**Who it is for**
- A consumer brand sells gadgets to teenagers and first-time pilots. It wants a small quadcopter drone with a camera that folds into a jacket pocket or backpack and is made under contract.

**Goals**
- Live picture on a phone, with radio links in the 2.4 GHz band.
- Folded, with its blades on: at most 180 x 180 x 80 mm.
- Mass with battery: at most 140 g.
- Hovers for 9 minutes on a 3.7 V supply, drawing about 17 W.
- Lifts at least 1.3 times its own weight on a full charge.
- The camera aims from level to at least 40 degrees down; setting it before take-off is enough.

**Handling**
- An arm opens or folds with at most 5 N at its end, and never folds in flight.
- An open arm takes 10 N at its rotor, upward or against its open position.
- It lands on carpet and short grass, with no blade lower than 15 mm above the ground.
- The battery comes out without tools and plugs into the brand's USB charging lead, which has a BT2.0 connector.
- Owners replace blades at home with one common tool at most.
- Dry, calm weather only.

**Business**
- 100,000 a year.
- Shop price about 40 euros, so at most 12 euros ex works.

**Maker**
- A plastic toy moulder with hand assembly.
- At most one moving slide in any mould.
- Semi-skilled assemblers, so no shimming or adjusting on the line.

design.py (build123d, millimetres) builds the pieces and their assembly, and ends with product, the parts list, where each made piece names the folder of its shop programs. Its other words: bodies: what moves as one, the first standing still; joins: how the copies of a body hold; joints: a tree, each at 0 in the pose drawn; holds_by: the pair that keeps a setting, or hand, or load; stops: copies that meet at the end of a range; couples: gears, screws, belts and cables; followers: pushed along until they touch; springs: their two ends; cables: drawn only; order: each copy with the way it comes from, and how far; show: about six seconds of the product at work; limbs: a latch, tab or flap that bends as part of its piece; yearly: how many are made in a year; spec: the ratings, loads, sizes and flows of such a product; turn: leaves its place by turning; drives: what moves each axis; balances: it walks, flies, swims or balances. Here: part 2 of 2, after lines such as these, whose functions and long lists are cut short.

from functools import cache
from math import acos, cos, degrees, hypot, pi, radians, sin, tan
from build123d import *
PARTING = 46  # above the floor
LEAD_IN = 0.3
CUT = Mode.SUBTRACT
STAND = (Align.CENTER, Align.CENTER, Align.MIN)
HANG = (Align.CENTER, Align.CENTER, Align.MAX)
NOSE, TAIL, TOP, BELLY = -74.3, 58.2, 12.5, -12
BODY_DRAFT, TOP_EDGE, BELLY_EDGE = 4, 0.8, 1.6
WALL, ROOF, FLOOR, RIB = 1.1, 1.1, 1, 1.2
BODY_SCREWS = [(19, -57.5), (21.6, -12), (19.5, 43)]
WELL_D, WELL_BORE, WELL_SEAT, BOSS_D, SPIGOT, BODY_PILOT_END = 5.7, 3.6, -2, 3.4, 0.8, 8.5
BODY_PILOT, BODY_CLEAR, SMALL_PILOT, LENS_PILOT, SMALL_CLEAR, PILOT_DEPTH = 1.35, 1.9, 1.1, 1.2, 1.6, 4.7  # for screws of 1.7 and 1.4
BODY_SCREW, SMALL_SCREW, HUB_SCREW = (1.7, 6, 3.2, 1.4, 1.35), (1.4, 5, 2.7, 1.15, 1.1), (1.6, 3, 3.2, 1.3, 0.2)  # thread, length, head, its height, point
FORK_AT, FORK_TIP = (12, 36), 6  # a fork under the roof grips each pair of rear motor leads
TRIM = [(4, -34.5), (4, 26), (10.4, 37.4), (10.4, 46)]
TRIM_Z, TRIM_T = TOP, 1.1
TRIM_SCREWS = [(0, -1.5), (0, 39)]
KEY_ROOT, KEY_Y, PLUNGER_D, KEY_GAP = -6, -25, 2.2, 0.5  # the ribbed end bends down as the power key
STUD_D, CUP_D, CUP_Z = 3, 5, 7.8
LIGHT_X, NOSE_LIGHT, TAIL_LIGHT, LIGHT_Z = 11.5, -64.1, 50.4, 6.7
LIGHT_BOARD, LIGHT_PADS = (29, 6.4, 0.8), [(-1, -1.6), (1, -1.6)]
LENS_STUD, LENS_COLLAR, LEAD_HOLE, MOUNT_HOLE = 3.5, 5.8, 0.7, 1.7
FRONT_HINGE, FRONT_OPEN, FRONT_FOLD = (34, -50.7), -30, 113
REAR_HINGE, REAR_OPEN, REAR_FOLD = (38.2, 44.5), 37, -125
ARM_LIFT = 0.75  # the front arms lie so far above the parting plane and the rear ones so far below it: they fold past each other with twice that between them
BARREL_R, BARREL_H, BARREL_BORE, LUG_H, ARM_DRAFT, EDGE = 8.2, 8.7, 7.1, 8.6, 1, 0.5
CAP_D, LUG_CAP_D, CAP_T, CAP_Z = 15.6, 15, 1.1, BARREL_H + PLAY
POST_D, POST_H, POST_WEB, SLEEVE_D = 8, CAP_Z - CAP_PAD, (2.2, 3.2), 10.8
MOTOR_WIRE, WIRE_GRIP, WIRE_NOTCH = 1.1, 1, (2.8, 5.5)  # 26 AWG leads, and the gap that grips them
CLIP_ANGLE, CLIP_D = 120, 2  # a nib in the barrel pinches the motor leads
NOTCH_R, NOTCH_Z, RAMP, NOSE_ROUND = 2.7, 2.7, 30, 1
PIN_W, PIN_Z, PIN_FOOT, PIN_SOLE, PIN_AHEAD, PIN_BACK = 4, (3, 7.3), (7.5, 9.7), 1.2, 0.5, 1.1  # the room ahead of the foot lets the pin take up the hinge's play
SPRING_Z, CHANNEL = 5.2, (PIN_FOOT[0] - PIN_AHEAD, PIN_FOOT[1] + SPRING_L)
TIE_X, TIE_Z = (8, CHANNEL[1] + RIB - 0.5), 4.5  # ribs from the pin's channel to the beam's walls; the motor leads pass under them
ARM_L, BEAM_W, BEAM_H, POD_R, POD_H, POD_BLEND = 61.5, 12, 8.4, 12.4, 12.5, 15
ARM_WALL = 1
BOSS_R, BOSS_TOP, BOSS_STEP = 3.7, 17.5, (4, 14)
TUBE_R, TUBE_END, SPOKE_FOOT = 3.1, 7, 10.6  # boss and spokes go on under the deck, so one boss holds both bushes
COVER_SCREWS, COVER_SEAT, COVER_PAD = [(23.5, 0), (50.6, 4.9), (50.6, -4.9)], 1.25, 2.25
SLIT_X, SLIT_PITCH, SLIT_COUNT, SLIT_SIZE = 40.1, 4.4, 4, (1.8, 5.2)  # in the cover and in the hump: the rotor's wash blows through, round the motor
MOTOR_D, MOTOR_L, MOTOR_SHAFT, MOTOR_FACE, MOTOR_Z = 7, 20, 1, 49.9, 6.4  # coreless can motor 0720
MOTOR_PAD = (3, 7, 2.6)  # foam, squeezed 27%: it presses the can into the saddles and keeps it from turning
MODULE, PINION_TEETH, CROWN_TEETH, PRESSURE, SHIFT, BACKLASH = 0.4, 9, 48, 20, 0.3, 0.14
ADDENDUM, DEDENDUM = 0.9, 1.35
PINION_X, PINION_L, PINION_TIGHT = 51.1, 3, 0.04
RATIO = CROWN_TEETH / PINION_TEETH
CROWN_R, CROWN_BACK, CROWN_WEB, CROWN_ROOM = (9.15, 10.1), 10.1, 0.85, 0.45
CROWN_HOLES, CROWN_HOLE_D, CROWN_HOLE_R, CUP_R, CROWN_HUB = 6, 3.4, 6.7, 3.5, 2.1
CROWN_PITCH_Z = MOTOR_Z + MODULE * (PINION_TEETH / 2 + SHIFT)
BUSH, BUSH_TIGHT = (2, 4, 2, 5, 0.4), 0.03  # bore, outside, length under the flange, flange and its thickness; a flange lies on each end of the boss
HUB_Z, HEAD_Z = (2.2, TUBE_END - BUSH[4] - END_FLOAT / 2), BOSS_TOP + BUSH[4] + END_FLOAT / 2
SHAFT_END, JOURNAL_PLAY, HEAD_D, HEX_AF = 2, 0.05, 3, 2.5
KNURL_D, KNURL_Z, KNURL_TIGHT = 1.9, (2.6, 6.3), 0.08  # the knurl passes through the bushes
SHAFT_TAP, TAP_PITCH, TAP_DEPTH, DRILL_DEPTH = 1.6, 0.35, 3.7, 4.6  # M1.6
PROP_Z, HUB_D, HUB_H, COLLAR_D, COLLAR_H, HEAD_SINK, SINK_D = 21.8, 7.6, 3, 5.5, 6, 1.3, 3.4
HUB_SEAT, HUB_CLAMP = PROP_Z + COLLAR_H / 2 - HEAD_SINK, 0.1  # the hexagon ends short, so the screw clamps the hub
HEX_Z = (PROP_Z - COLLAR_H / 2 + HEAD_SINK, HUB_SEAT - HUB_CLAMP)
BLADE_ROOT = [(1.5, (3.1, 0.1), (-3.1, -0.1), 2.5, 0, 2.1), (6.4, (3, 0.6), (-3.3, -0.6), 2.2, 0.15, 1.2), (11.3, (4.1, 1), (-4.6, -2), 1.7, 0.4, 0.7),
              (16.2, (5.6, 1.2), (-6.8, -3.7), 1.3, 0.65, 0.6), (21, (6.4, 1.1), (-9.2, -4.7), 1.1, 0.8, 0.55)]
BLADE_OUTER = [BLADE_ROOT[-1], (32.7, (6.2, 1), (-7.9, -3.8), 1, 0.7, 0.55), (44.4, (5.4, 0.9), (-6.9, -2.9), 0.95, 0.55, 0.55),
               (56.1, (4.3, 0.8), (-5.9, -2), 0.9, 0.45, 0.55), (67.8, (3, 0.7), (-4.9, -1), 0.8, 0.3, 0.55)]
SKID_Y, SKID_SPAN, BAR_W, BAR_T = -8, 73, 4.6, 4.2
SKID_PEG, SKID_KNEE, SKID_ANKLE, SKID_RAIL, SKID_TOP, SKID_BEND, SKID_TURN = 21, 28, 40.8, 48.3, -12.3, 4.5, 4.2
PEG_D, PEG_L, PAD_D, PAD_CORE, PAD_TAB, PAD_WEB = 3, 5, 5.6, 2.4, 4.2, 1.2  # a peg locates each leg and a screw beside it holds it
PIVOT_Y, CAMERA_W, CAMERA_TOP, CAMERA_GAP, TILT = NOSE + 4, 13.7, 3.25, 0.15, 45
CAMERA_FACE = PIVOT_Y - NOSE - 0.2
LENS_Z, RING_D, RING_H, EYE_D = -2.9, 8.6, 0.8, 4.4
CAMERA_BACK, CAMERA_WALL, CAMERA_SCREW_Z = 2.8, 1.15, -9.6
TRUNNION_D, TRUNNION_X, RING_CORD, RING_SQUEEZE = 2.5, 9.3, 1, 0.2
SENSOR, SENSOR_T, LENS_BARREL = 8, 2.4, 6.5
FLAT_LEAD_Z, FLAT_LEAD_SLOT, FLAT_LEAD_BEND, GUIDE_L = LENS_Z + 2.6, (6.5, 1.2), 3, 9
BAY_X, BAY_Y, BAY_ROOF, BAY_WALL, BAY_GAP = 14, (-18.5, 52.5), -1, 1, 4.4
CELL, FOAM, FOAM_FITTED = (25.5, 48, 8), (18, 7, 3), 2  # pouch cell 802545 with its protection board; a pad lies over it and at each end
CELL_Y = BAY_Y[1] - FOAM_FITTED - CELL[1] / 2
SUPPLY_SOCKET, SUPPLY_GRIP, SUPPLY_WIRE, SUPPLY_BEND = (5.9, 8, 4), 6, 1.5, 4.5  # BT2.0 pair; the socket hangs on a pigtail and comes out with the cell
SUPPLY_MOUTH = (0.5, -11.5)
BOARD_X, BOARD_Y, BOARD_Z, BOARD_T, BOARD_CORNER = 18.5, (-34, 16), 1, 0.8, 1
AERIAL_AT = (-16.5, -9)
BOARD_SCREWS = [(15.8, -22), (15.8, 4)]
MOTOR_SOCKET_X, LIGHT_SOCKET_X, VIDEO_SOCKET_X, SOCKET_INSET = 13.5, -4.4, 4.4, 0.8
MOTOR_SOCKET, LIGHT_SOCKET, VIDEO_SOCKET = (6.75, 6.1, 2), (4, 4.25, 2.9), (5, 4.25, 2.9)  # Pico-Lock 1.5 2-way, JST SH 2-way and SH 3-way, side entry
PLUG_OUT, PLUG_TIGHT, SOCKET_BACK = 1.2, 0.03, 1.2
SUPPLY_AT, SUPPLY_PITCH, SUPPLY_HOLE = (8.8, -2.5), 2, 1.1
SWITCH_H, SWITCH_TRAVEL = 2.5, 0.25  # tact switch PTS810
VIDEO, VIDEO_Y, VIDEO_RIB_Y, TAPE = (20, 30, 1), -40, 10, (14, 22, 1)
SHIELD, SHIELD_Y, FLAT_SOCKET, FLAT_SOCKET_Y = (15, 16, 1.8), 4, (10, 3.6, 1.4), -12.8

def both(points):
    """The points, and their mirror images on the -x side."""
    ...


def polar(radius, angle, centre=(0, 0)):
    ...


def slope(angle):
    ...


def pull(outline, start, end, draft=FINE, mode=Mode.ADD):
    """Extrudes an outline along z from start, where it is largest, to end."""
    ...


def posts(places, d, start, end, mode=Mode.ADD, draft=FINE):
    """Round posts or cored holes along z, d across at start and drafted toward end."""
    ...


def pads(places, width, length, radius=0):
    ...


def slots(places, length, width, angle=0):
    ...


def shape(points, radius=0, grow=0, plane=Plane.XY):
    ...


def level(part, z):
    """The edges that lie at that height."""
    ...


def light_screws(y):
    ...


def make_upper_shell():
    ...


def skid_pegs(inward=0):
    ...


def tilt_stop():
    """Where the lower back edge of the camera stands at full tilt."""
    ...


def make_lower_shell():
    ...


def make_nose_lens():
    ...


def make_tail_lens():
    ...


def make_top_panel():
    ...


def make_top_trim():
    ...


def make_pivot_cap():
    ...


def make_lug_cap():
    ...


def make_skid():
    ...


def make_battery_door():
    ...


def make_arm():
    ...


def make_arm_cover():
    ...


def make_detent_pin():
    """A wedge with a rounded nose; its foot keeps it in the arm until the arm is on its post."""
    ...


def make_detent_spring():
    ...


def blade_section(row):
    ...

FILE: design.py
@cache
def make_propeller_a():
    """Turns anticlockwise seen from above. The hub takes its shaft from either end."""
    with BuildPart() as propeller:
        Cylinder(HUB_D / 2, HUB_H, rotation=(0, 0, 90))
        Cylinder(COLLAR_D / 2, COLLAR_H)
        fillet(level(propeller, COLLAR_H / 2) + level(propeller, -COLLAR_H / 2), 0.4)
        for rows in (BLADE_ROOT, BLADE_OUTER):
            blade = loft([blade_section(row) for row in rows], mode=Mode.PRIVATE)
            with PolarLocations(0, 2):
                add(blade)
        with BuildSketch():
            RegularPolygon((HEX_AF + 0.04) / 2, 6, major_radius=False)
        extrude(amount=COLLAR_H, both=True, mode=CUT)
        for way in (1, -1):
            posts([(0, 0)], SINK_D, way * COLLAR_H / 2, way * (COLLAR_H / 2 - HEAD_SINK), CUT, 0)
    return propeller.part


def make_propeller_b():
    """Turns clockwise seen from above."""
    with BuildPart() as propeller:
        mirror(make_propeller_a(), about=Plane.XZ)
    return propeller.part


def involute(angle):
    return tan(angle) - angle


def pinion_half_tooth(radius):
    """Half the angle of a pinion tooth at that radius, in radians."""
    pressure = radians(PRESSURE)
    base = MODULE * PINION_TEETH / 2 * cos(pressure)
    return (pi / 2 + 2 * SHIFT * tan(pressure)) / PINION_TEETH + involute(pressure) - involute(acos(min(base / radius, 1)))


def make_pinion():
    pitch = MODULE * PINION_TEETH / 2
    root, base, tip = pitch + MODULE * (SHIFT - DEDENDUM), pitch * cos(radians(PRESSURE)), pitch + MODULE * (SHIFT + ADDENDUM)
    flank = [polar(r, degrees(pinion_half_tooth(r))) for r in (base, (2 * base + tip) / 3, tip)]
    foot = polar(root - 0.2, degrees(pinion_half_tooth(base)))
    with BuildSketch() as tooth:
        with BuildLine():
            Polyline((foot[0], 0), foot, flank[0])
            ThreePointArc(*flank)
            Line(flank[-1], (flank[-1][0], 0))
            mirror(about=Plane.XZ)
        make_face()
    with BuildPart() as pinion:
        with BuildSketch():
            Circle(root)
            with PolarLocations(0, PINION_TEETH):
                add(tooth.sketch)
            Circle((MOTOR_SHAFT - PINION_TIGHT) / 2, mode=CUT)
        extrude(amount=PINION_L)
        chamfer(level(pinion, 0).filter_by(GeomType.CIRCLE).sort_by(SortBy.RADIUS)[0], 0.15)
    return pinion.part


def crown_section(radius):
    """A crown tooth at that radius: the rack that the pinion rolls on there."""
    rolling = radius / RATIO
    lean = tan(acos(MODULE * PINION_TEETH / 2 * cos(radians(PRESSURE)) / rolling))
    thick = 2 * pi * radius / CROWN_TEETH - 2 * rolling * pinion_half_tooth(rolling) - BACKLASH
    side = [(thick / 2 + lean * (z - MOTOR_Z - rolling), z) for z in (CROWN_PITCH_Z - ADDENDUM * MODULE, CROWN_PITCH_Z + DEDENDUM * MODULE)]
    return shape(both(side), plane=Plane.YZ.offset(radius))


def make_crown_gear():
    """Its web is cupped round the arm's boss, so the teeth run level with the inner bush."""
    (inner, outer), (low, high), root, web = CROWN_R, HUB_Z, CROWN_PITCH_Z + DEDENDUM * MODULE, CROWN_BACK - CROWN_WEB
    bore, cup = (KNURL_D - KNURL_TIGHT) / 2, high - LEAD_IN
    with BuildPart() as gear:
        with BuildSketch(Plane.XZ):
            Polygon((bore, low), (CROWN_HUB - 0.1, low), (CROWN_HUB, cup - CROWN_WEB), (CUP_R + CROWN_WEB, cup - CROWN_WEB), (CUP_R + CROWN_WEB + 0.1, web),
                    (inner - 0.1, web), (inner - 0.1, root), (outer + 0.05, root), (outer + 0.05, CROWN_BACK), (CUP_R + 0.1, CROWN_BACK), (CUP_R, cup),
                    (CROWN_HUB, cup), (CROWN_HUB, high), (bore + 0.2, high), (bore, high - 0.2), align=None)
        revolve(axis=Axis.Z)
        tooth = loft([crown_section(r) for r in CROWN_R], ruled=True, mode=Mode.PRIVATE)
        with PolarLocations(0, CROWN_TEETH):
            add(tooth)
        with PolarLocations(CROWN_HOLE_R, CROWN_HOLES, 180 / CROWN_HOLES):
            Cylinder(CROWN_HOLE_D / 2, 2 * CROWN_BACK, mode=CUT)
    return gear.part


def make_rotor_shaft():
    """One journal for both bushes, a knurled end for the gear, and a head with a hexagon and a tapped hole for the propeller."""
    journal, knurl = (BUSH[0] - JOURNAL_PLAY) / 2, KNURL_D / 2
    seat, end = HEX_Z
    with BuildPart() as shaft:
        with BuildSketch(Plane.XZ):
            Polygon((0, SHAFT_END), (knurl - 0.25, SHAFT_END), (knurl, KNURL_Z[0]), (knurl, KNURL_Z[1]), (journal, HUB_Z[1]), (journal, HEAD_Z), (HEAD_D / 2, HEAD_Z), (HEAD_D / 2, seat), (0, seat), align=None)
        revolve(axis=Axis.Z)
        with BuildSketch(Plane.XY.offset(seat)):
            RegularPolygon(HEX_AF / 2, 6, major_radius=False)
        extrude(amount=end - seat)
        posts([(0, 0)], SHAFT_TAP, end, end - TAP_DEPTH, CUT, 0)
        posts([(0, 0)], SHAFT_TAP - TAP_PITCH, end, end - DRILL_DEPTH, CUT, 0)
    return shaft.part


# ---------------------------------------------------------------- camera: z looks ahead, y is up, the pivot is the x axis


def camera_outline(inset=0):
    return pads([(0, (CAMERA_TOP + BELLY) / 2)], CAMERA_W - 2 * inset, CAMERA_TOP - BELLY - 2 * inset, 0.3)


def make_camera_housing():
    face, lens, screw = CAMERA_FACE, [(0, LENS_Z)], [(0, CAMERA_SCREW_Z)]
    with BuildPart() as housing:
        pull(camera_outline(), 0, face + 1)
        pull(camera_outline(), 0, -CAMERA_BACK, 0)
        with BuildSketch(Plane.YZ) as ahead:
            low = face + BELLY * slope(3)
            Polygon((BELLY - 1, 0.5), (BELLY - 1, 9), (CAMERA_TOP + 1, 9), (CAMERA_TOP + 1, face + (CAMERA_TOP + 1) * slope(3)), (BELLY + 0.15, low), (BELLY - 0.2, 0.5), align=None)
            fillet(ahead.vertices().sort_by_distance((BELLY, low, 0))[0], BELLY_EDGE)
        extrude(amount=CAMERA_W, both=True, mode=CUT)
        posts(lens, RING_D, face - 1, face + RING_H, draft=0)
        fillet(level(housing, face + RING_H), 0.25)
        # The room for the module, the screw boss and the trunnions
        pull(camera_outline(CAMERA_WALL), -CAMERA_BACK, face - 2, mode=CUT)
        posts(lens, LENS_BARREL + 0.1, face - 2, face - 0.3, CUT, 0)
        posts(lens, EYE_D, face - 0.3, face + RING_H, CUT, 0)
        posts(screw, STUD_D + 0.3, face - 1.9, -CAMERA_BACK)
        posts(screw, SMALL_PILOT, -CAMERA_BACK, PILOT_DEPTH - CAMERA_BACK, CUT)
        for way in (1, -1):
            with Locations((way * (TRUNNION_X + CAMERA_W / 2 - 0.5) / 2, 0, 0)):
                Cylinder(TRUNNION_D / 2, TRUNNION_X - CAMERA_W / 2 + 0.5, rotation=(0, 90, 0))
    return housing.part


def make_camera_back():
    inner, beside, back = CAMERA_W / 2 - CAMERA_WALL - 0.08, SENSOR / 2 + 0.08, -CAMERA_BACK - CAMERA_WALL
    with BuildPart() as plate:
        pull(camera_outline(), back, -CAMERA_BACK, 0)
        guides = both([((inner + beside) / 2, CAMERA_TOP - CAMERA_WALL - GUIDE_L / 2 - 0.1)])
        pull(pads(guides, inner - beside, GUIDE_L, 0.3), -CAMERA_BACK, 1.5 - CAMERA_BACK, 0)
        pull(slots([(0, FLAT_LEAD_Z)], *FLAT_LEAD_SLOT), back, -CAMERA_BACK, 0, CUT)
        posts([(0, CAMERA_SCREW_Z)], SMALL_CLEAR, back, -CAMERA_BACK, CUT, 0)
    return plate.part


# ---------------------------------------------------------------- boards and pads


def supply_pins():
    return [(SUPPLY_AT[0] + way * SUPPLY_PITCH / 2, SUPPLY_AT[1]) for way in (-1, 1)]


def make_flight_board():
    with BuildPart() as board:
        with BuildSketch():
            with Locations((0, sum(BOARD_Y) / 2)):
                RectangleRounded(2 * BOARD_X, BOARD_Y[1] - BOARD_Y[0], BOARD_CORNER)
            for places, d in ((both(BOARD_SCREWS), MOUNT_HOLE), (supply_pins(), SUPPLY_HOLE), ([AERIAL_AT], LEAD_HOLE)):
                with Locations(*places):
                    Circle(d / 2, mode=CUT)
        extrude(amount=BOARD_T)
    return board.part


def make_light_board():
    with BuildPart() as board:
        with BuildSketch():
            RectangleRounded(*LIGHT_BOARD[:2], BOARD_CORNER)
            for places, d in ((light_screws(0), MOUNT_HOLE), (LIGHT_PADS, LEAD_HOLE)):
                with Locations(*places):
                    Circle(d / 2, mode=CUT)
        extrude(amount=LIGHT_BOARD[2])
    return board.part


def make_battery_pad():
    with BuildPart() as pad:
        extrude(pads([(0, 0)], *FOAM[:2], 1), FOAM[2])
    return pad.part


def make_motor_pad():
    with BuildPart() as pad:
        extrude(pads([(0, 0)], *MOTOR_PAD[:2], 1), MOTOR_PAD[2])
    return pad.part


def make_video_tape():
    with BuildPart() as tape:
        extrude(pads([(0, 0)], *TAPE[:2], 1), TAPE[2])
    return tape.part


# ---------------------------------------------------------------- bought parts


def make_screw(d, length, head, height, point):
    """A pan-head screw with a cross recess."""
    with BuildPart() as screw:
        with BuildSketch(Plane.XZ) as side:
            Polygon((0, -length), (d / 2 - point * 0.6, -length), (d / 2, point - length), (d / 2, 0), (head / 2, 0), (head / 2, height), (0, height), align=None)
            fillet(side.vertices().sort_by_distance((head / 2, height, 0))[0], height / 2)
        revolve(axis=Axis.Z)
        with BuildSketch(Plane.XY.offset(height)):
            with PolarLocations(0, 2, angular_range=180):
                Rectangle(0.55 * head, 0.14 * head)
        extrude(amount=-0.6 * height, mode=CUT)
    return screw.part


def make_bush(bore, outside, length, flange, thick):
    with BuildPart() as bush:
        Cylinder(outside / 2, length, align=HANG)
        chamfer(level(bush, -length), LEAD_IN)
        Cylinder(flange / 2, thick, align=STAND)
        Cylinder(bore / 2, 3 * length, mode=CUT)
    return bush.part


def make_motor_can():
    with BuildPart() as can:
        Cylinder(MOTOR_D / 2, MOTOR_L, align=HANG)
        fillet(level(can, 0), 0.3)
        Cylinder(1.2, 0.5, align=STAND)
        posts([(0, 0)], MOTOR_SHAFT + 0.04, 0.5, 1.5 - MOTOR_L, CUT, 0)
    return can.part


def make_motor_rotor():
    with BuildPart() as rotor:
        posts([(0, 0)], MOTOR_SHAFT, 1.6 - MOTOR_L, PINION_X + PINION_L - MOTOR_FACE, draft=0)
    return rotor.part


def make_friction_ring():
    with BuildPart() as ring:
        Torus((TRUNNION_D + RING_CORD) / 2, RING_CORD / 2)
    return ring.part


def make_camera_module():
    face = CAMERA_FACE
    with BuildPart() as module:
        with Locations((0, 0, -CAMERA_BACK)):
            Box(SENSOR, SENSOR, SENSOR_T, align=STAND)
        posts([(0, 0)], LENS_BARREL, SENSOR_T - CAMERA_BACK, face - 0.3, draft=0)
        posts([(0, 0)], EYE_D - 0.1, face - 0.3, face + RING_H, draft=0)
        posts([(0, 0)], EYE_D - 0.9, face + RING_H, face + RING_H - 0.5, CUT, 55)
    return module.part


def make_video_board():
    with BuildPart() as board:
        Box(*VIDEO, align=STAND)
        for y, size in ((SHIELD_Y, SHIELD), (FLAT_SOCKET_Y, FLAT_SOCKET)):
            with Locations((0, y, VIDEO[2])):
                Box(*size, align=STAND)
    return board.part


def make_battery():
    with BuildPart() as cell:
        Box(*CELL, align=STAND)
        fillet(cell.edges().filter_by(Axis.Y), 2)
    return cell.part


def plug_section(size, tight=0):
    """Across a plug: two chamfered corners key it."""
    half, wall = (size[0] + tight) / 2 - 0.6, size[2] / 7
    return shape(both([(half, wall), (half, size[2] - 2 * wall), (half - wall, size[2] - wall)]), plane=Plane.XZ)


def make_socket(size):
    """It stands on z = 0, and its mouth at y = 0 looks toward -y."""
    with BuildPart() as socket:
        Box(*size, align=(Align.CENTER, Align.MIN, Align.MIN))
        extrude(plug_section(size), size[1] - SOCKET_BACK, dir=(0, 1, 0), mode=CUT)
    return socket.part


def make_plug(size, grip=PLUG_OUT):
    with BuildPart() as plug:
        extrude(plug_section(size, PLUG_TIGHT), size[1] - SOCKET_BACK, dir=(0, 1, 0))
        extrude(plug_section(size, PLUG_TIGHT), grip, dir=(0, -1, 0))
    return plug.part


def make_power_switch():
    with BuildPart() as switch:
        Box(4.2, 3.2, SWITCH_H - 0.7, align=STAND)
        posts([(0, 0)], 2.3, SWITCH_H - 0.7, 1 - SWITCH_TRAVEL, CUT, 0)
    return switch.part


def make_switch_button():
    with BuildPart() as button:
        posts([(0, 0)], 2.2, 1, SWITCH_H, draft=0)
    return button.part


# ---------------------------------------------------------------- where the pieces stand

BODY = Pos(0, 0, PARTING)
FLIP = Rot(180, 0, 0)
ALONG_ARM = Rot(0, 90, 0)
CAMERA = BODY * Pos(0, PIVOT_Y, 0) * Rot(90, 0, 0)
BOARD_TOP = BOARD_Z + BOARD_T
LIGHT_UNDER = LIGHT_Z - LIGHT_BOARD[2]
VIDEO_Z = BELLY + FLOOR + TAPE[2]

# Arms 1 to 4: name, side, hinge, open direction and travel on the +x side, way of the shaft, direction of the blades
ARMS = [("front left", 1, FRONT_HINGE, FRONT_OPEN, FRONT_FOLD, 1, 44.5), ("front right", -1, FRONT_HINGE, FRONT_OPEN, FRONT_FOLD, 1, -42),
        ("rear left", 1, REAR_HINGE, REAR_OPEN, REAR_FOLD, -1, -34), ("rear right", -1, REAR_HINGE, REAR_OPEN, REAR_FOLD, -1, 33.5)]
ARM_AT = [BODY * Pos(side * x, y, way * ARM_LIFT) * Rot(0, 0, 90 - side * (90 - opened)) * Rot(90 - 90 * way, 0, 0) for _, side, (x, y), opened, _, way, _ in ARMS]
POD_AT = [arm * Pos(ARM_L, 0, 0) for arm in ARM_AT]
MOTOR_AT = [arm * Pos(MOTOR_FACE, 0, MOTOR_Z) * ALONG_ARM for arm in ARM_AT]
PROP_AT = [Pos((pod * Pos(0, 0, PROP_Z)).position) * Rot(0, 0, arm[6]) for pod, arm in zip(POD_AT, ARMS)]
SHAFT_AT = [Pos(pod.position) * Rot(0, 0, arm[6]) * Rot(90 - 90 * arm[5], 0, 0) for pod, arm in zip(POD_AT, ARMS)]
PROPELLERS = ["Propeller B-1", "Propeller A-1", "Propeller A-2", "Propeller B-2"]
LIGHT_AT = [BODY * Pos(0, NOSE_LIGHT, LIGHT_UNDER) * Rot(0, 0, 180), BODY * Pos(0, TAIL_LIGHT, LIGHT_UNDER)]


def socket_at(x, front):
    """A socket on the front or the rear edge of the flight board, its mouth outward."""
    return BODY * (Pos(x, BOARD_Y[0] + SOCKET_INSET, BOARD_TOP) if front else Pos(x, BOARD_Y[1] - SOCKET_INSET, BOARD_TOP) * Rot(0, 0, 180))


MOTOR_SOCKET_AT = [socket_at(arm[1] * MOTOR_SOCKET_X, arm[5] > 0) for arm in ARMS]
LIGHT_SOCKET_AT = [socket_at(LIGHT_SOCKET_X, front) for front in (True, False)]
VIDEO_SOCKET_AT = socket_at(VIDEO_SOCKET_X, True)
SUPPLY_Z = BELLY + FLOOR + SUPPLY_SOCKET[0] / 2
SUPPLY_SOCKET_AT = BODY * Pos(*SUPPLY_MOUTH, SUPPLY_Z) * Rot(0, 0, 90) * Rot(0, 90, 0) * Pos(0, 0, -SUPPLY_SOCKET[2] / 2)
BATTERY_PAD_AT = [BODY * Pos(0, CELL_Y, BAY_ROOF) * FLIP, *(BODY * Pos(0, CELL_Y + way * (CELL[1] / 2 + FOAM_FITTED), BELLY + FLOOR + CELL[2] / 2) * Rot(90 * way, 0, 0) for way in (-1, 1))]

if __name__ == "__main__":
    arm, cover, gear, pinion, shaft = make_arm(), make_arm_cover(), make_crown_gear(), make_pinion(), make_rotor_shaft()
    can, rotor, motor_pad, pivot_cap, lug_cap, skid = make_motor_can(), make_motor_rotor(), make_motor_pad(), make_pivot_cap(), make_lug_cap(), make_skid()
    bush, detent_pin, detent_spring, battery_pad = make_bush(*BUSH), make_detent_pin(), make_detent_spring(), make_battery_pad()
    body_screw, small_screw, hub_screw = make_screw(*BODY_SCREW), make_screw(*SMALL_SCREW), make_screw(*HUB_SCREW)
    propeller_a, propeller_b, light_board, ring = make_propeller_a(), make_propeller_b(), make_light_board(), make_friction_ring()
    motor_socket, motor_plug, light_socket, light_plug = make_socket(MOTOR_SOCKET), make_plug(MOTOR_SOCKET), make_socket(LIGHT_SOCKET), make_plug(LIGHT_SOCKET)
    assembly = Compound(children=[
        BODY * make_lower_shell(),  # Lower shell-1
        BODY * make_upper_shell(),  # Upper shell-1
        BODY * Pos(0, 0, TRIM_Z) * make_top_panel(),  # Top panel-1
        BODY * make_top_trim(),  # Top trim-1
        BODY * make_nose_lens(),  # Nose lens-1
        BODY * make_tail_lens(),  # Tail lens-1
        *[BODY * Pos(0, SKID_Y, 0) * Rot(0, 0, turn) * skid for turn in (0, 180)],  # Skid
        *[BODY * Pos(x, y, SKID_TOP + BAR_T / 2 - PAD_WEB) * FLIP * body_screw for x, y in skid_pegs(PAD_TAB)],  # Skid screw
        *[BODY * Pos(x, y, LUG_H - ARM_LIFT) * lug_cap for x, y in both([REAR_HINGE])],  # Lug cap
        *[place * Pos(0, 0, CAP_Z) * pivot_cap for place in ARM_AT],  # Pivot cap
        *[place * Pos(0, 0, POST_WEB[0]) * FLIP * body_screw for place in ARM_AT],  # Pivot screw
        *[BODY * Pos(x, y, WELL_SEAT) * FLIP * body_screw for x, y in both(BODY_SCREWS)],  # Body screw
        *[place * arm for place in ARM_AT],  # Arm
        *[place * cover for place in ARM_AT],  # Arm cover
        *[place * detent_pin for place in ARM_AT],  # Detent pin
        *[place * Pos(PIN_FOOT[1], 0, SPRING_Z) * ALONG_ARM * detent_spring for place in ARM_AT],  # Detent spring
        *[place * Pos(SLIT_X, 0, ARM_WALL) * motor_pad for place in ARM_AT],  # Motor pad
        *[place * Pos(x, y, COVER_SEAT) * FLIP * small_screw for place in ARM_AT for x, y in COVER_SCREWS],  # Cover screw
        *[place * can for place in MOTOR_AT],  # Motor can
        *[place * rotor for place in MOTOR_AT],  # Motor rotor
        *[place * Pos(0, 0, PINION_X - MOTOR_FACE) * pinion for place in MOTOR_AT],  # Pinion
        *[place * gear for place in POD_AT],  # Crown gear
        *[place * shaft for place in SHAFT_AT],  # Rotor shaft
        *[place * Pos(0, 0, BOSS_TOP) * bush for place in POD_AT],  # Outer bush
        *[place * Pos(0, 0, TUBE_END) * FLIP * bush for place in POD_AT],  # Inner bush
        *[PROP_AT[k] * propeller_a for k in (1, 2)],  # Propeller A
        *[PROP_AT[k] * propeller_b for k in (0, 3)],  # Propeller B
        *[place * Pos(0, 0, HUB_SEAT) * hub_screw for place in POD_AT],  # Propeller screw
        CAMERA * make_camera_housing(),  # Camera housing-1
        CAMERA * make_camera_back(),  # Camera back-1
        CAMERA * Pos(0, LENS_Z, 0) * make_camera_module(),  # Camera module-1
        CAMERA * Pos(0, CAMERA_SCREW_Z, -CAMERA_BACK - CAMERA_WALL) * FLIP * small_screw,  # Camera screw-1
        *[CAMERA * Pos(way * (CAMERA_W + RING_CORD - RING_SQUEEZE) / 2, 0, 0) * ALONG_ARM * ring for way in (1, -1)],  # Friction ring
        BODY * Pos(0, 0, BOARD_Z) * make_flight_board(),  # Flight board-1
        *[BODY * Pos(x, y, BOARD_TOP) * small_screw for x, y in both(BOARD_SCREWS)],  # Board screw
        BODY * Pos(0, KEY_Y, BOARD_TOP) * make_power_switch(),  # Power switch-1
        BODY * Pos(0, KEY_Y, BOARD_TOP) * make_switch_button(),  # Switch button-1
        *[BODY * Pos(x, y, CUP_Z - 1) * FLIP * small_screw for x, y in TRIM_SCREWS],  # Trim screw
        *[place * motor_socket for place in MOTOR_SOCKET_AT],  # Motor socket
        *[place * motor_plug for place in MOTOR_SOCKET_AT],  # Motor plug
        *[place * light_socket for place in LIGHT_SOCKET_AT],  # Light socket
        *[place * light_plug for place in LIGHT_SOCKET_AT],  # Light plug
        VIDEO_SOCKET_AT * make_socket(VIDEO_SOCKET),  # Video socket-1
        VIDEO_SOCKET_AT * make_plug(VIDEO_SOCKET),  # Video plug-1
        SUPPLY_SOCKET_AT * make_socket(SUPPLY_SOCKET),  # Battery socket-1
        SUPPLY_SOCKET_AT * make_plug(SUPPLY_SOCKET, SUPPLY_GRIP),  # Battery plug-1
        *[place * light_board for place in LIGHT_AT],  # Light board
        *[place * Pos(x, y, 0) * FLIP * small_screw for place in LIGHT_AT for x, y in light_screws(0)],  # Light screw
        BODY * Pos(0, VIDEO_Y, BELLY + FLOOR) * make_video_tape(),  # Video tape-1
        BODY * Pos(0, VIDEO_Y, VIDEO_Z) * make_video_board(),  # Video board-1
        *[place * battery_pad for place in BATTERY_PAD_AT],  # Battery pad
        BODY * Pos(0, CELL_Y, BELLY + FLOOR) * make_battery(),  # Battery-1
        BODY * make_battery_door(),  # Battery door-1
    ])


# ---------------------------------------------------------------- the product

UP, DOWN, AHEAD, ASTERN = [0, 0, 1], [0, 0, -1], [0, -1, 0], [0, 1, 0]
BLACK = "#1d1d1f plastic"
SHELL_OF = ["Lower shell-1", "Lower shell-1", "Upper shell-1", "Upper shell-1"]
NAMES = [arm[0] for arm in ARMS]
BLADES_STOWED = [-74.5, 72, -101, 100.5]  # the blades are turned along, or just off, their arm before it folds
SPIN = [-1, 1, -1, 1]  # each rotor's working direction about its own shaft
MOTOR = "coreless brushed motor 0720, 3.7 V, 50000 rpm, 2 A"  # clockwise on the left arms, anticlockwise on the right ones; one name for both
BUSH_NAME = "flanged sintered bronze bush 2 x 4 x 2.4, oil filled"
SWITCH = "tact switch PTS810, 4.2 x 3.2 x 2.5, 4 N"
LIGHT_BOWS = [(-8, -15, 1), (10, -18, -3.8)]  # the middle of each light's leads, from its board
KEY_SWING = degrees((KEY_GAP + SWITCH_TRAVEL) / (KEY_ROOT - KEY_Y))  # to where the switch bottoms

def spot(place, x=0, y=0, z=0):
    return [round(v, 3) for v in (place * Pos(x, y, z)).position]


def heading(place, x=0, y=0, z=0):
    return [round(v, 4) for v in ((place * Pos(x, y, z)).position - place.position).normalized()]


def copies(name, last, first=1):
    return [f"{name}-{k}" for k in range(first, last + 1)]


def made(name, material, finish, **more):
    return {name: {"folder": name.lower().replace(" ", "_"), "material": material, "finish": finish, **more}}


def bought(name, what, material, finish, grams):
    return {name: {"bought": what, "material": material, "finish": finish, "grams": grams}}


def put(names, way, travel=15):
    return {"put": [names] if isinstance(names, str) else names, "from": way, "travel": travel}


def group(name, first, *steps):
    return {"group": name, "steps": [{"put": [first] if isinstance(first, str) else first}, *steps]}


def lead(d, colour, *points):
    """A wire through points (body, place, position, direction)."""
    return {"d": d, "finish": f"{colour} plastic", "through": [[body, spot(place, *at), heading(place, *way)] for body, place, at, way in points]}


def plug_end(place, size, across):
    return ("frame", place, (across, -PLUG_OUT, size[2] / 2), (0, 1, 0))


def motor_lead(k, upper):
    """From the motor along the pin's channel, round the sleeve through its nib, down behind the lug's stops and through the neck to the plug.

    As the arm folds, the length past the nib rolls into a loop in the lug's rear chamber.
    """
    name, side, (x, y), opened, _, way, _ = ARMS[k]
    arm, step, ring = f"{name} arm", MOTOR_WIRE / 2 * (1 if upper else -1), (SLEEVE_D / 2 + BARREL_BORE) / 2
    along = [((MOTOR_FACE - MOTOR_L, 1.6, 5 + step), (-1, 0.15, -0.1)), ((23.5, 3.1, 3.7 + step), (-1, 0.25, -0.2)), ((CHANNEL[1], 4.1, 3.1 + step), (-1, 0, 0)), ((TIE_X[0] + 1, 4.1, 3.1 + step), (-1, 0, 0)),
             ((5.5, 4.25, 3.3 + step), (-1, 0.15, 0.15))]
    round_post = [((*polar(radius, angle), height + step), (*polar(1, angle + 90), rise))
                  for radius, angle, height, rise in ((ring - 0.2, 58, 3.9, 0.3), (ring + 0.2, CLIP_ANGLE, 5.6, 0.1), (ring, 165, 4.9, -0.35))]
    in_lug = [((*polar(ring - 0.1, 184 + 10 * step), -0.6), (0, -0.1, -1)), ((-BARREL_R - 2.4, -0.8 - step, -5 - 0.7 * step), (-1, 0, 0.1))]
    at_hinge, across = BODY * Pos(side * x, y, way * ARM_LIFT), -1.5 * (0.5 if upper else -0.5) * way
    if way > 0:
        in_body = [((x - 15.5, y + 0.6 - step, -2.2), (-1, 0.6 - step / 4, 0.6)), ((MOTOR_SOCKET_X + 0.4 + across, y + 9, 2), (-0.2, 1, 0.3))]
    else:
        in_body = [((x - 14.6, y - 3.3, 4.2 + step), (step / 5 - 0.05, -1, 0)), ((FORK_AT[0] + 7, FORK_AT[1], 6.4 + step), (-1, 0, 0.4)), ((*FORK_AT, 8.4 + step), (-1, 0, 0)),
                   ((3.5, FORK_AT[1] - 6, 7.6 + step), (0, -1, -0.2)), ((8.5, FORK_AT[1] - 11.5, 5 + step), (1, -0.2, -0.4))]
    contact = side * way * across  # across its socket: red or white goes to pin 1 (VBAT) on the -x side, blue or black to pin 2
    colour = (("red", "blue") if SPIN[k] < 0 else ("white", "black"))[contact > 0]
    return lead(MOTOR_WIRE, colour, *((arm, ARM_AT[k], (a, side * b, c), (u, side * v, w)) for (a, b, c), (u, v, w) in along + round_post),
                *(("frame", at_hinge, (side * a, way * b, way * c), (side * u, way * v, way * w)) for (a, b, c), (u, v, w) in in_lug),
                *(("frame", BODY, (side * a, b, c), (side * u, v, w)) for (a, b, c), (u, v, w) in in_body),
                plug_end(MOTOR_SOCKET_AT[k], MOTOR_SOCKET, contact))


def light_lead(k, pad, colour):
    """It lies in a bow, so that the upper shell can be lifted off with the plug in."""
    (x, y), (bow, along, drop) = LIGHT_PADS[pad], LIGHT_BOWS[k]
    return lead(0.6, colour, ("frame", LIGHT_AT[k], (x, y, 0), (0, 0, -1)), ("frame", LIGHT_AT[k], (x, y - 3.2, -3), (0, -1, 0)),
                ("frame", LIGHT_AT[k], (bow + x / 2, along, drop), (0, -1, 0)), plug_end(LIGHT_SOCKET_AT[k], LIGHT_SOCKET, -x / 2))


def video_lead(across, colour):
    start = (VIDEO_SOCKET_X + across, VIDEO_Y - 7.5, VIDEO_Z + VIDEO[2])
    return lead(0.6, colour, ("frame", BODY, start, (0, 0, 1)), ("frame", BODY, (*start[:2], -3), (0, 0, 1)), plug_end(VIDEO_SOCKET_AT, VIDEO_SOCKET, across))


def flat_lead():
    """From the camera over the tilt rib to the video board; a loop above the socket pays out as the camera tilts."""
    y, z = VIDEO_Y + FLAT_SOCKET_Y, VIDEO_Z + VIDEO[2] + FLAT_SOCKET[2]
    top = z + 2 * FLAT_LEAD_BEND
    return lead(0.3, "orange", ("camera", CAMERA, (0, FLAT_LEAD_Z, -CAMERA_BACK), (0, 0, -1)), ("camera", CAMERA, (0, FLAT_LEAD_Z, -CAMERA_BACK - 2), (0, 0, -1)),
                ("frame", BODY, (0, tilt_stop() + 0.8, top), (0, 1, 0)), ("frame", BODY, (0, y, top), (0, 1, 0)),
                ("frame", BODY, (0, y + FLAT_LEAD_BEND, top - FLAT_LEAD_BEND), (0, 0, -1)), ("frame", BODY, (0, y, z), (0, -1, -0.5)))


def battery_lead(way, colour):
    """From the cell under the bulkhead's sill to its plug."""
    (x, y), z = SUPPLY_MOUTH, SUPPLY_Z + way * SUPPLY_PITCH / 2
    lane = x + SUPPLY_GRIP + SUPPLY_BEND + 0.2
    return lead(SUPPLY_WIRE, colour, ("frame", BODY, (lane, CELL_Y - CELL[1] / 2, z), (0, -1, 0)), ("frame", BODY, (lane, y + SUPPLY_BEND + 0.2, z), (0, -1, 0)),
                ("frame", BODY, (x + SUPPLY_GRIP, y, z), (-1, 0, 0)))


def pigtail(way, colour):
    """From the battery socket round the pocket and up to the flight board: about 35 long, so both halves of the plug come out of the bay between finger and thumb."""
    (x, y), z, (pad, back) = SUPPLY_MOUTH, SUPPLY_Z + way * SUPPLY_PITCH / 2, supply_pins()[way < 0]
    end, turn = x - SUPPLY_SOCKET[1], (back - y) / 2
    return lead(SUPPLY_WIRE, colour, ("frame", BODY, (end, y, z), (-1, 0, 0)), ("frame", BODY, (end - turn, y + turn, z), (0, 1, 0)), ("frame", BODY, (end, back, z), (1, 0, 0)),
                ("frame", BODY, (pad - BOARD_Z + z, back, z), (1, 0, 0)), ("frame", BODY, (pad, back, BOARD_Z), (0, 0, 1)))


def arm_steps(k):
    n, out, back = k + 1, heading(ARM_AT[k], z=1), heading(ARM_AT[k], z=-1)
    pin_way = [[round(length * v, 3) for v in way] for length, way in ((PIN_FOOT[0] - NOTCH_R, heading(ARM_AT[k], x=1)), (12, back))]
    return [group(f"motor {n}", [f"Motor can-{n}", f"Motor rotor-{n}"], put(f"Pinion-{n}", heading(ARM_AT[k], x=1), 6)),
            group(f"cover {n}", f"Arm cover-{n}", put(f"Motor pad-{n}", out, 8)),
            group(f"arm {n}", f"Arm-{n}", put(f"Outer bush-{n}", out, 8), put(f"Inner bush-{n}", back), put(f"Rotor shaft-{n}", out, 22), put(f"Crown gear-{n}", back),
                  {"put": [f"Detent pin-{n}"], "path": pin_way}, put(f"Detent spring-{n}", back), put(f"@motor {n}", back), put(f"@cover {n}", back),
                  put(copies("Cover screw", 3 * n, 3 * n - 2), back, 8))]


def arm_joints(k):
    name, side, _, _, travel, _, _ = ARMS[k]
    folded = {f"{name} rotor": BLADES_STOWED[k]}
    return [{"name": f"{name} fold", "type": "hinge", "on": "frame", "moves": f"{name} arm", "at": spot(ARM_AT[k]), "axis": [0, 0, side * travel // abs(travel)], "range": [0, abs(travel)],
             "after": folded, "holds_by": [f"Detent pin-{k + 1}", SHELL_OF[k]]},
            {"name": f"{name} detent", "type": "slide", "on": f"{name} arm", "moves": f"{name} pin", "at": spot(ARM_AT[k], PIN_FOOT[0], 0, SPRING_Z), "axis": heading(ARM_AT[k], x=1), "range": [0, PIN_BACK]},
            {"name": f"{name} rotor", "type": "hinge", "on": f"{name} arm", "moves": f"{name} rotor", "at": spot(POD_AT[k]), "axis": heading(POD_AT[k], z=1)},
            {"name": f"{name} motor", "type": "hinge", "on": f"{name} arm", "moves": f"{name} motor", "at": spot(MOTOR_AT[k]), "axis": heading(MOTOR_AT[k], z=1)}]


product = {
    "name": "Foldable camera quadcopter",
    "yearly": 100000,
    "pieces": {
        **made("Lower shell", "ABS", BLACK), **made("Upper shell", "ABS", BLACK), **made("Top trim", "ABS", BLACK), **made("Top panel", "PC", "#41407f plastic"),
        **made("Nose lens", "PC", "#1450b4 plastic"), **made("Tail lens", "PC", "#9c2433 plastic"), **made("Skid", "PP", BLACK), **made("Battery door", "ABS", BLACK),
        **made("Lug cap", "ABS", BLACK), **made("Pivot cap", "ABS", BLACK), **made("Arm", "ABS", BLACK), **made("Arm cover", "ABS", BLACK),
        **made("Pinion", "acetal (POM)", "white plastic"), **made("Crown gear", "PA6", BLACK), **made("Propeller A", "PP", BLACK), **made("Propeller B", "PP", BLACK),
        **made("Detent pin", "acetal (POM)", "white plastic"), **made("Detent spring", "spring steel", "steel"),
        **made("Rotor shaft", "stainless steel 430", "stainless steel",
               threads=[{"male": False, "d": SHAFT_TAP, "pitch": TAP_PITCH, "from": [0, 0, HEX_Z[1]], "to": [0, 0, HEX_Z[1] - TAP_DEPTH]}]),
        **made("Camera housing", "ABS", BLACK), **made("Camera back", "ABS", BLACK), **made("Flight board", "FR4", "green"), **made("Light board", "FR4", "white"),
        **made("Battery pad", "foam", "black foam"), **made("Motor pad", "foam", "black foam"), **made("Video tape", "foam", "white foam"),
        **{name: {"bought": "TAPPING 1.7x6"} for name in ("Body screw", "Pivot screw", "Skid screw")},
        **{name: {"bought": "TAPPING 1.4x5"} for name in ("Cover screw", "Camera screw", "Board screw", "Trim screw", "Light screw")},
        "Propeller screw": {"bought": "ISO7045 M1.6x3"},
        "Friction ring": {"bought": "ORING 2.5x1"},
        **bought("Motor can", MOTOR, "steel", "nickel steel", 3.26), **bought("Motor rotor", MOTOR, "steel", "steel", 0.14),
        **bought("Outer bush", BUSH_NAME, "bronze", "bronze", 0.17), **bought("Inner bush", BUSH_NAME, "bronze", "bronze", 0.17),
        **bought("Camera module", "camera module 720p, 8 x 8, with lens and flat lead", "plastic", "#4a4f55 plastic", 0.5),
        **bought("Video board", "Wi-Fi video circuit board 2.4 GHz, 3.7 V 1 W, with printed aerial", "FR4", "#1d5c34 plastic", 2.4),
        **bought("Battery", "lithium polymer battery 802545, 3.7 V 750 mAh 25C, with protection circuit (12 A) and its thermistor", "plastic", "aluminium", 18),
        **bought("Power switch", SWITCH, "plastic", "steel", 0.04), **bought("Switch button", SWITCH, "plastic", "black plastic", 0.01),
        **bought("Motor socket", "Pico-Lock 1.5 socket, 2-way, side entry, 3.5 A", "PA6", "ivory plastic", 0.13), **bought("Motor plug", "Pico-Lock 1.5 plug, 2-way, 3.5 A", "PA6", "white plastic", 0.07),
        **bought("Light socket", "JST SH socket, 2-way, side entry, 1 A", "PA6", "ivory plastic", 0.05), **bought("Light plug", "JST SH plug, 2-way, 1 A", "PA6", "white plastic", 0.03),
        **bought("Video socket", "JST SH socket, 3-way, side entry, 1 A", "PA6", "ivory plastic", 0.06), **bought("Video plug", "JST SH plug, 3-way, 1 A", "PA6", "white plastic", 0.04),
        **bought("Battery socket", "BT2.0 socket on its pigtail, 2-way, 9 A", "PA6", "white plastic", 0.25), **bought("Battery plug", "BT2.0 plug, 2-way, 9 A", "PA6", "white plastic", 0.2),
    },
    "bodies": {
        "frame": ["Lower shell-1", "Upper shell-1"],
        **{f"{name} arm": [*(f"{piece}-{n}" for piece in ("Arm", "Arm cover", "Motor pad", "Motor can", "Outer bush", "Inner bush", "Detent spring")), *copies("Cover screw", 3 * n, 3 * n - 2)] for n, name in enumerate(NAMES, 1)},
        **{f"{name} rotor": [PROPELLERS[n - 1], *(f"{piece}-{n}" for piece in ("Rotor shaft", "Crown gear", "Propeller screw"))] for n, name in enumerate(NAMES, 1)},
        **{f"{name} pin": [f"Detent pin-{n}"] for n, name in enumerate(NAMES, 1)},
        **{f"{name} motor": [f"Motor rotor-{n}", f"Pinion-{n}"] for n, name in enumerate(NAMES, 1)},
        "camera": ["Camera housing-1", "Camera back-1", "Camera module-1", "Camera screw-1", *copies("Friction ring", 2)],
        "button": ["Switch button-1"],
    },
    "joins": [
        ["Top panel-1", "Upper shell-1", "glue"], ["Video tape-1", "Lower shell-1", "glue"], ["Video board-1", "Video tape-1", "glue"],
        ["Battery door-1", "Lower shell-1", "snap"], *([copy, "Lower shell-1", "glue"] for copy in copies("Battery pad", 3)),
        *([copy, "Upper shell-1", "glue"] for copy in copies("Lug cap", 2)),  # with a peelable adhesive, so that the pivot screw stays within reach
        *([f"{a}-{n}", f"{b}-{n}", how] for n in range(1, 5) for a, b, how in (("Pinion", "Motor rotor", "press"), ("Crown gear", "Rotor shaft", "press"), ("Outer bush", "Arm", "press"),
                                                                              ("Inner bush", "Arm", "press"), ("Arm cover", "Arm", "snap"), ("Motor pad", "Arm cover", "glue"))),
        ["Power switch-1", "Flight board-1", "solder"],
        # A plug is held by the springs of its contacts and comes out by hand
        *(join for kind, count in (("Motor", 4), ("Light", 2), ("Video", 1)) for n in range(1, count + 1)
          for join in ([f"{kind} socket-{n}", "Flight board-1", "solder"], [f"{kind} plug-{n}", f"{kind} socket-{n}", "press"])),
        ["Battery plug-1", "Battery socket-1", "press"],
    ],
    "joints": [
        *(joint for k in range(4) for joint in arm_joints(k)),
        {"name": "camera tilt", "type": "hinge", "on": "frame", "moves": "camera", "at": spot(CAMERA), "axis": [1, 0, 0], "range": [-2, TILT], "holds_by": ["Friction ring-1", "Lower shell-1"]},
        {"name": "switch", "type": "slide", "on": "frame", "moves": "button", "at": spot(BODY, 0, KEY_Y, BOARD_TOP), "axis": DOWN, "range": [0, SWITCH_TRAVEL]},
    ],
    "limbs": [
        {"name": "power key", "of": "Top trim-1", "box": [[-5, TRIM[0][1] - 1, 0], [5, KEY_ROOT, TOP + 2]], "at": spot(BODY, 0, KEY_ROOT, TRIM_Z), "axis": [1, 0, 0], "range": [0, KEY_SWING]},
    ],
    "followers": [
        *({"joint": f"{name} detent", "between": [f"Detent pin-{k + 1}", SHELL_OF[k]], "toward": -1} for k, name in enumerate(NAMES)),
        {"joint": "switch", "between": ["Switch button-1", "power key"], "toward": -1},
    ],
    "springs": [{"copy": f"Detent spring-{k + 1}", "from": [f"{name} pin", spot(ARM_AT[k], PIN_FOOT[1], 0, SPRING_Z)], "to": [f"{name} arm", spot(ARM_AT[k], CHANNEL[1], 0, SPRING_Z)]}
                for k, name in enumerate(NAMES)],
    "stops": [
        *({"joint": f"{arm[0]} fold", "at": end, "between": [f"Arm-{k + 1}", SHELL_OF[k]]} for k, arm in enumerate(ARMS) for end in (0, abs(arm[4]))),
        {"joint": "camera tilt", "at": -2, "between": ["Camera housing-1", "Upper shell-1"]}, {"joint": "camera tilt", "at": TILT, "between": ["Camera back-1", "Lower shell-1"]},
    ],
    "couples": [{"follows": f"{name} motor", "drive": f"{name} rotor", "ratio": RATIO, "between": [f"Pinion-{n}", f"Crown gear-{n}"]} for n, name in enumerate(NAMES, 1)],
    # A rotor hovers at 4,500 rpm with 3.7 mN m and 1.3 A in its motor. With the losses of cell, plugs and switches, a full cell drives it to 5,500 rpm, 2 A and 0.45 N:
    # the four lift 1.5 times the weight, and 1.25 times at 3.7 V. The peak takes 3.45 A.
    "drives": [{"joint": f"{name} rotor", "by": [f"Motor can-{n}", f"Motor rotor-{n}"], "rated": 0.004, "peak": 0.01, "speed": 5500 * 6} for n, name in enumerate(NAMES, 1)],
    "balances": True,
    # Rails. VBAT: the cell, 3.7 V, 4.7 A in hover and 8.4 A at most, by the battery leads, the pigtail and J1. VSW: VBAT through Q5, which the power key turns on and U1 holds, 0.4 A. +2V8: U5 from VSW, 30 mA.
    # Motors 1 to 4: VBAT and the low-side switches Q1 to Q4 (5 A each), by the motor leads on J2 to J5 (3.5 A each). They have no brakes or encoders.
    # U1 reads each motor's current at its shunt, R18 to R21, through the amplifiers U6 to U9 on +2V8, and shortens the pulses to hold one motor to 3.45 A and the four together to 8 A. A motor that takes over 2.5 A for half a second is stalled, and is cut.
    # Nose and tail lights: VSW and Q7, by the light leads on J6 and J7, 18 mA each. Video board: VSW and one serial line, by the video lead on J8, 0.3 A; it feeds the camera by the flat lead.
    # Receiver U2 with its wire aerial, motion sensor U3 and barometer U4 are on the flight board. The stop command, a crash, a lost link or a long press on the key opens Q1 to Q4.
    "cables": [
        *(motor_lead(k, upper) for k in range(4) for upper in (True, False)),
        *(light_lead(k, pad, colour) for k in range(2) for pad, colour in enumerate(("black", "red"))),
        video_lead(-1, "red"), video_lead(0, "black"), video_lead(1, "yellow"), battery_lead(1, "red"), battery_lead(-1, "black"), pigtail(1, "red"), pigtail(-1, "black"),
        flat_lead(),
        lead(0.6, "grey", ("frame", BODY, (*AERIAL_AT, BOARD_TOP), (0, 0, 1)), ("frame", BODY, (-12, AERIAL_AT[1] - 2, 8), (0.5, -0.6, 0.2)), ("frame", BODY, (-9, -32, 9), (0, -1, 0))),
    ],
    "order": [
        *(step for k in range(4) for step in arm_steps(k)),
        group("camera", "Camera housing-1", put("Camera module-1", ASTERN), put("Camera back-1", ASTERN), put("Camera screw-1", ASTERN, 8),
              put("Friction ring-1", [1, 0, 0], 6), put("Friction ring-2", [-1, 0, 0], 6)),
        group("board", "Flight board-1", put([*copies("Motor socket", 4), *copies("Light socket", 2), "Video socket-1"], UP, 6), put(["Power switch-1", "Switch button-1"], UP, 6)),
        group("top", "Upper shell-1", put("Nose lens-1", UP), put("Tail lens-1", UP), put("Top panel-1", UP, 6), put("Top trim-1", UP), put(copies("Trim screw", 2), DOWN, 20),
              put(copies("Light board", 2), DOWN, 20), put(copies("Light screw", 4), DOWN, 20),
              put("@arm 3", DOWN), put("@arm 4", DOWN), put(copies("Pivot cap", 4, 3), DOWN, 10), put(copies("Pivot screw", 4, 3), UP, 20), put(copies("Lug cap", 2), UP, 8)),
        {"put": ["Lower shell-1"]},
        put(copies("Battery pad", 3), DOWN), put("Video tape-1", UP, 25), put("Video board-1", UP, 25), put("@board", UP), put(copies("Board screw", 4), UP), put("@camera", UP, 25),
        put("@arm 1", UP), put("@arm 2", UP), put(copies("Pivot cap", 2), UP, 10), put(copies("Pivot screw", 2), DOWN, 20),
        put(["Motor plug-1", "Motor plug-2", "Light plug-1", "Video plug-1"], AHEAD, 8), put(["Motor plug-3", "Motor plug-4", "Light plug-2"], ASTERN, 8),
        put("@top", UP, 35), put(copies("Body screw", 6), DOWN, 20), put(copies("Skid", 2), DOWN, 10), put(copies("Skid screw", 4), DOWN, 10),
        put(PROPELLERS[:2], UP, 10), put(PROPELLERS[2:], DOWN, 10), put(copies("Propeller screw", 2), UP, 8), put(copies("Propeller screw", 4, 3), DOWN, 8),
        group("plugs", "Battery socket-1", put("Battery plug-1", [1, 0, 0], 10)), put("Battery-1", DOWN), put("@plugs", DOWN),
        {**put("Battery door-1", [0, -0.6, -0.8], 10), "turn": {"at": spot(BODY, 0, BAY_Y[1], BELLY + FLOOR), "axis": [1, 0, 0], "angle": 12}},
    ],
    "show": [
        {"move": {f"{name} rotor": turn for name, turn in zip(NAMES, BLADES_STOWED)}, "seconds": 0.4},
        {"move": {f"{arm[0]} fold": abs(arm[4]) for arm in ARMS}, "seconds": 1.2},
        {"move": {f"{name} fold": 0 for name in NAMES}, "seconds": 1.2},
        {"move": {"camera tilt": 30, "power key": KEY_SWING}, "seconds": 0.5},
        {"move": {"power key": 0}, "light": True, "seconds": 0.2},
        {"move": {f"{name} rotor": 1800 * way for name, way in zip(NAMES, SPIN)}, "seconds": 3, "steady": True},
    ],
    "spec": {"grams": 110, "volts": 3.7, "watts": 17, "run_hours": 0.15},
}
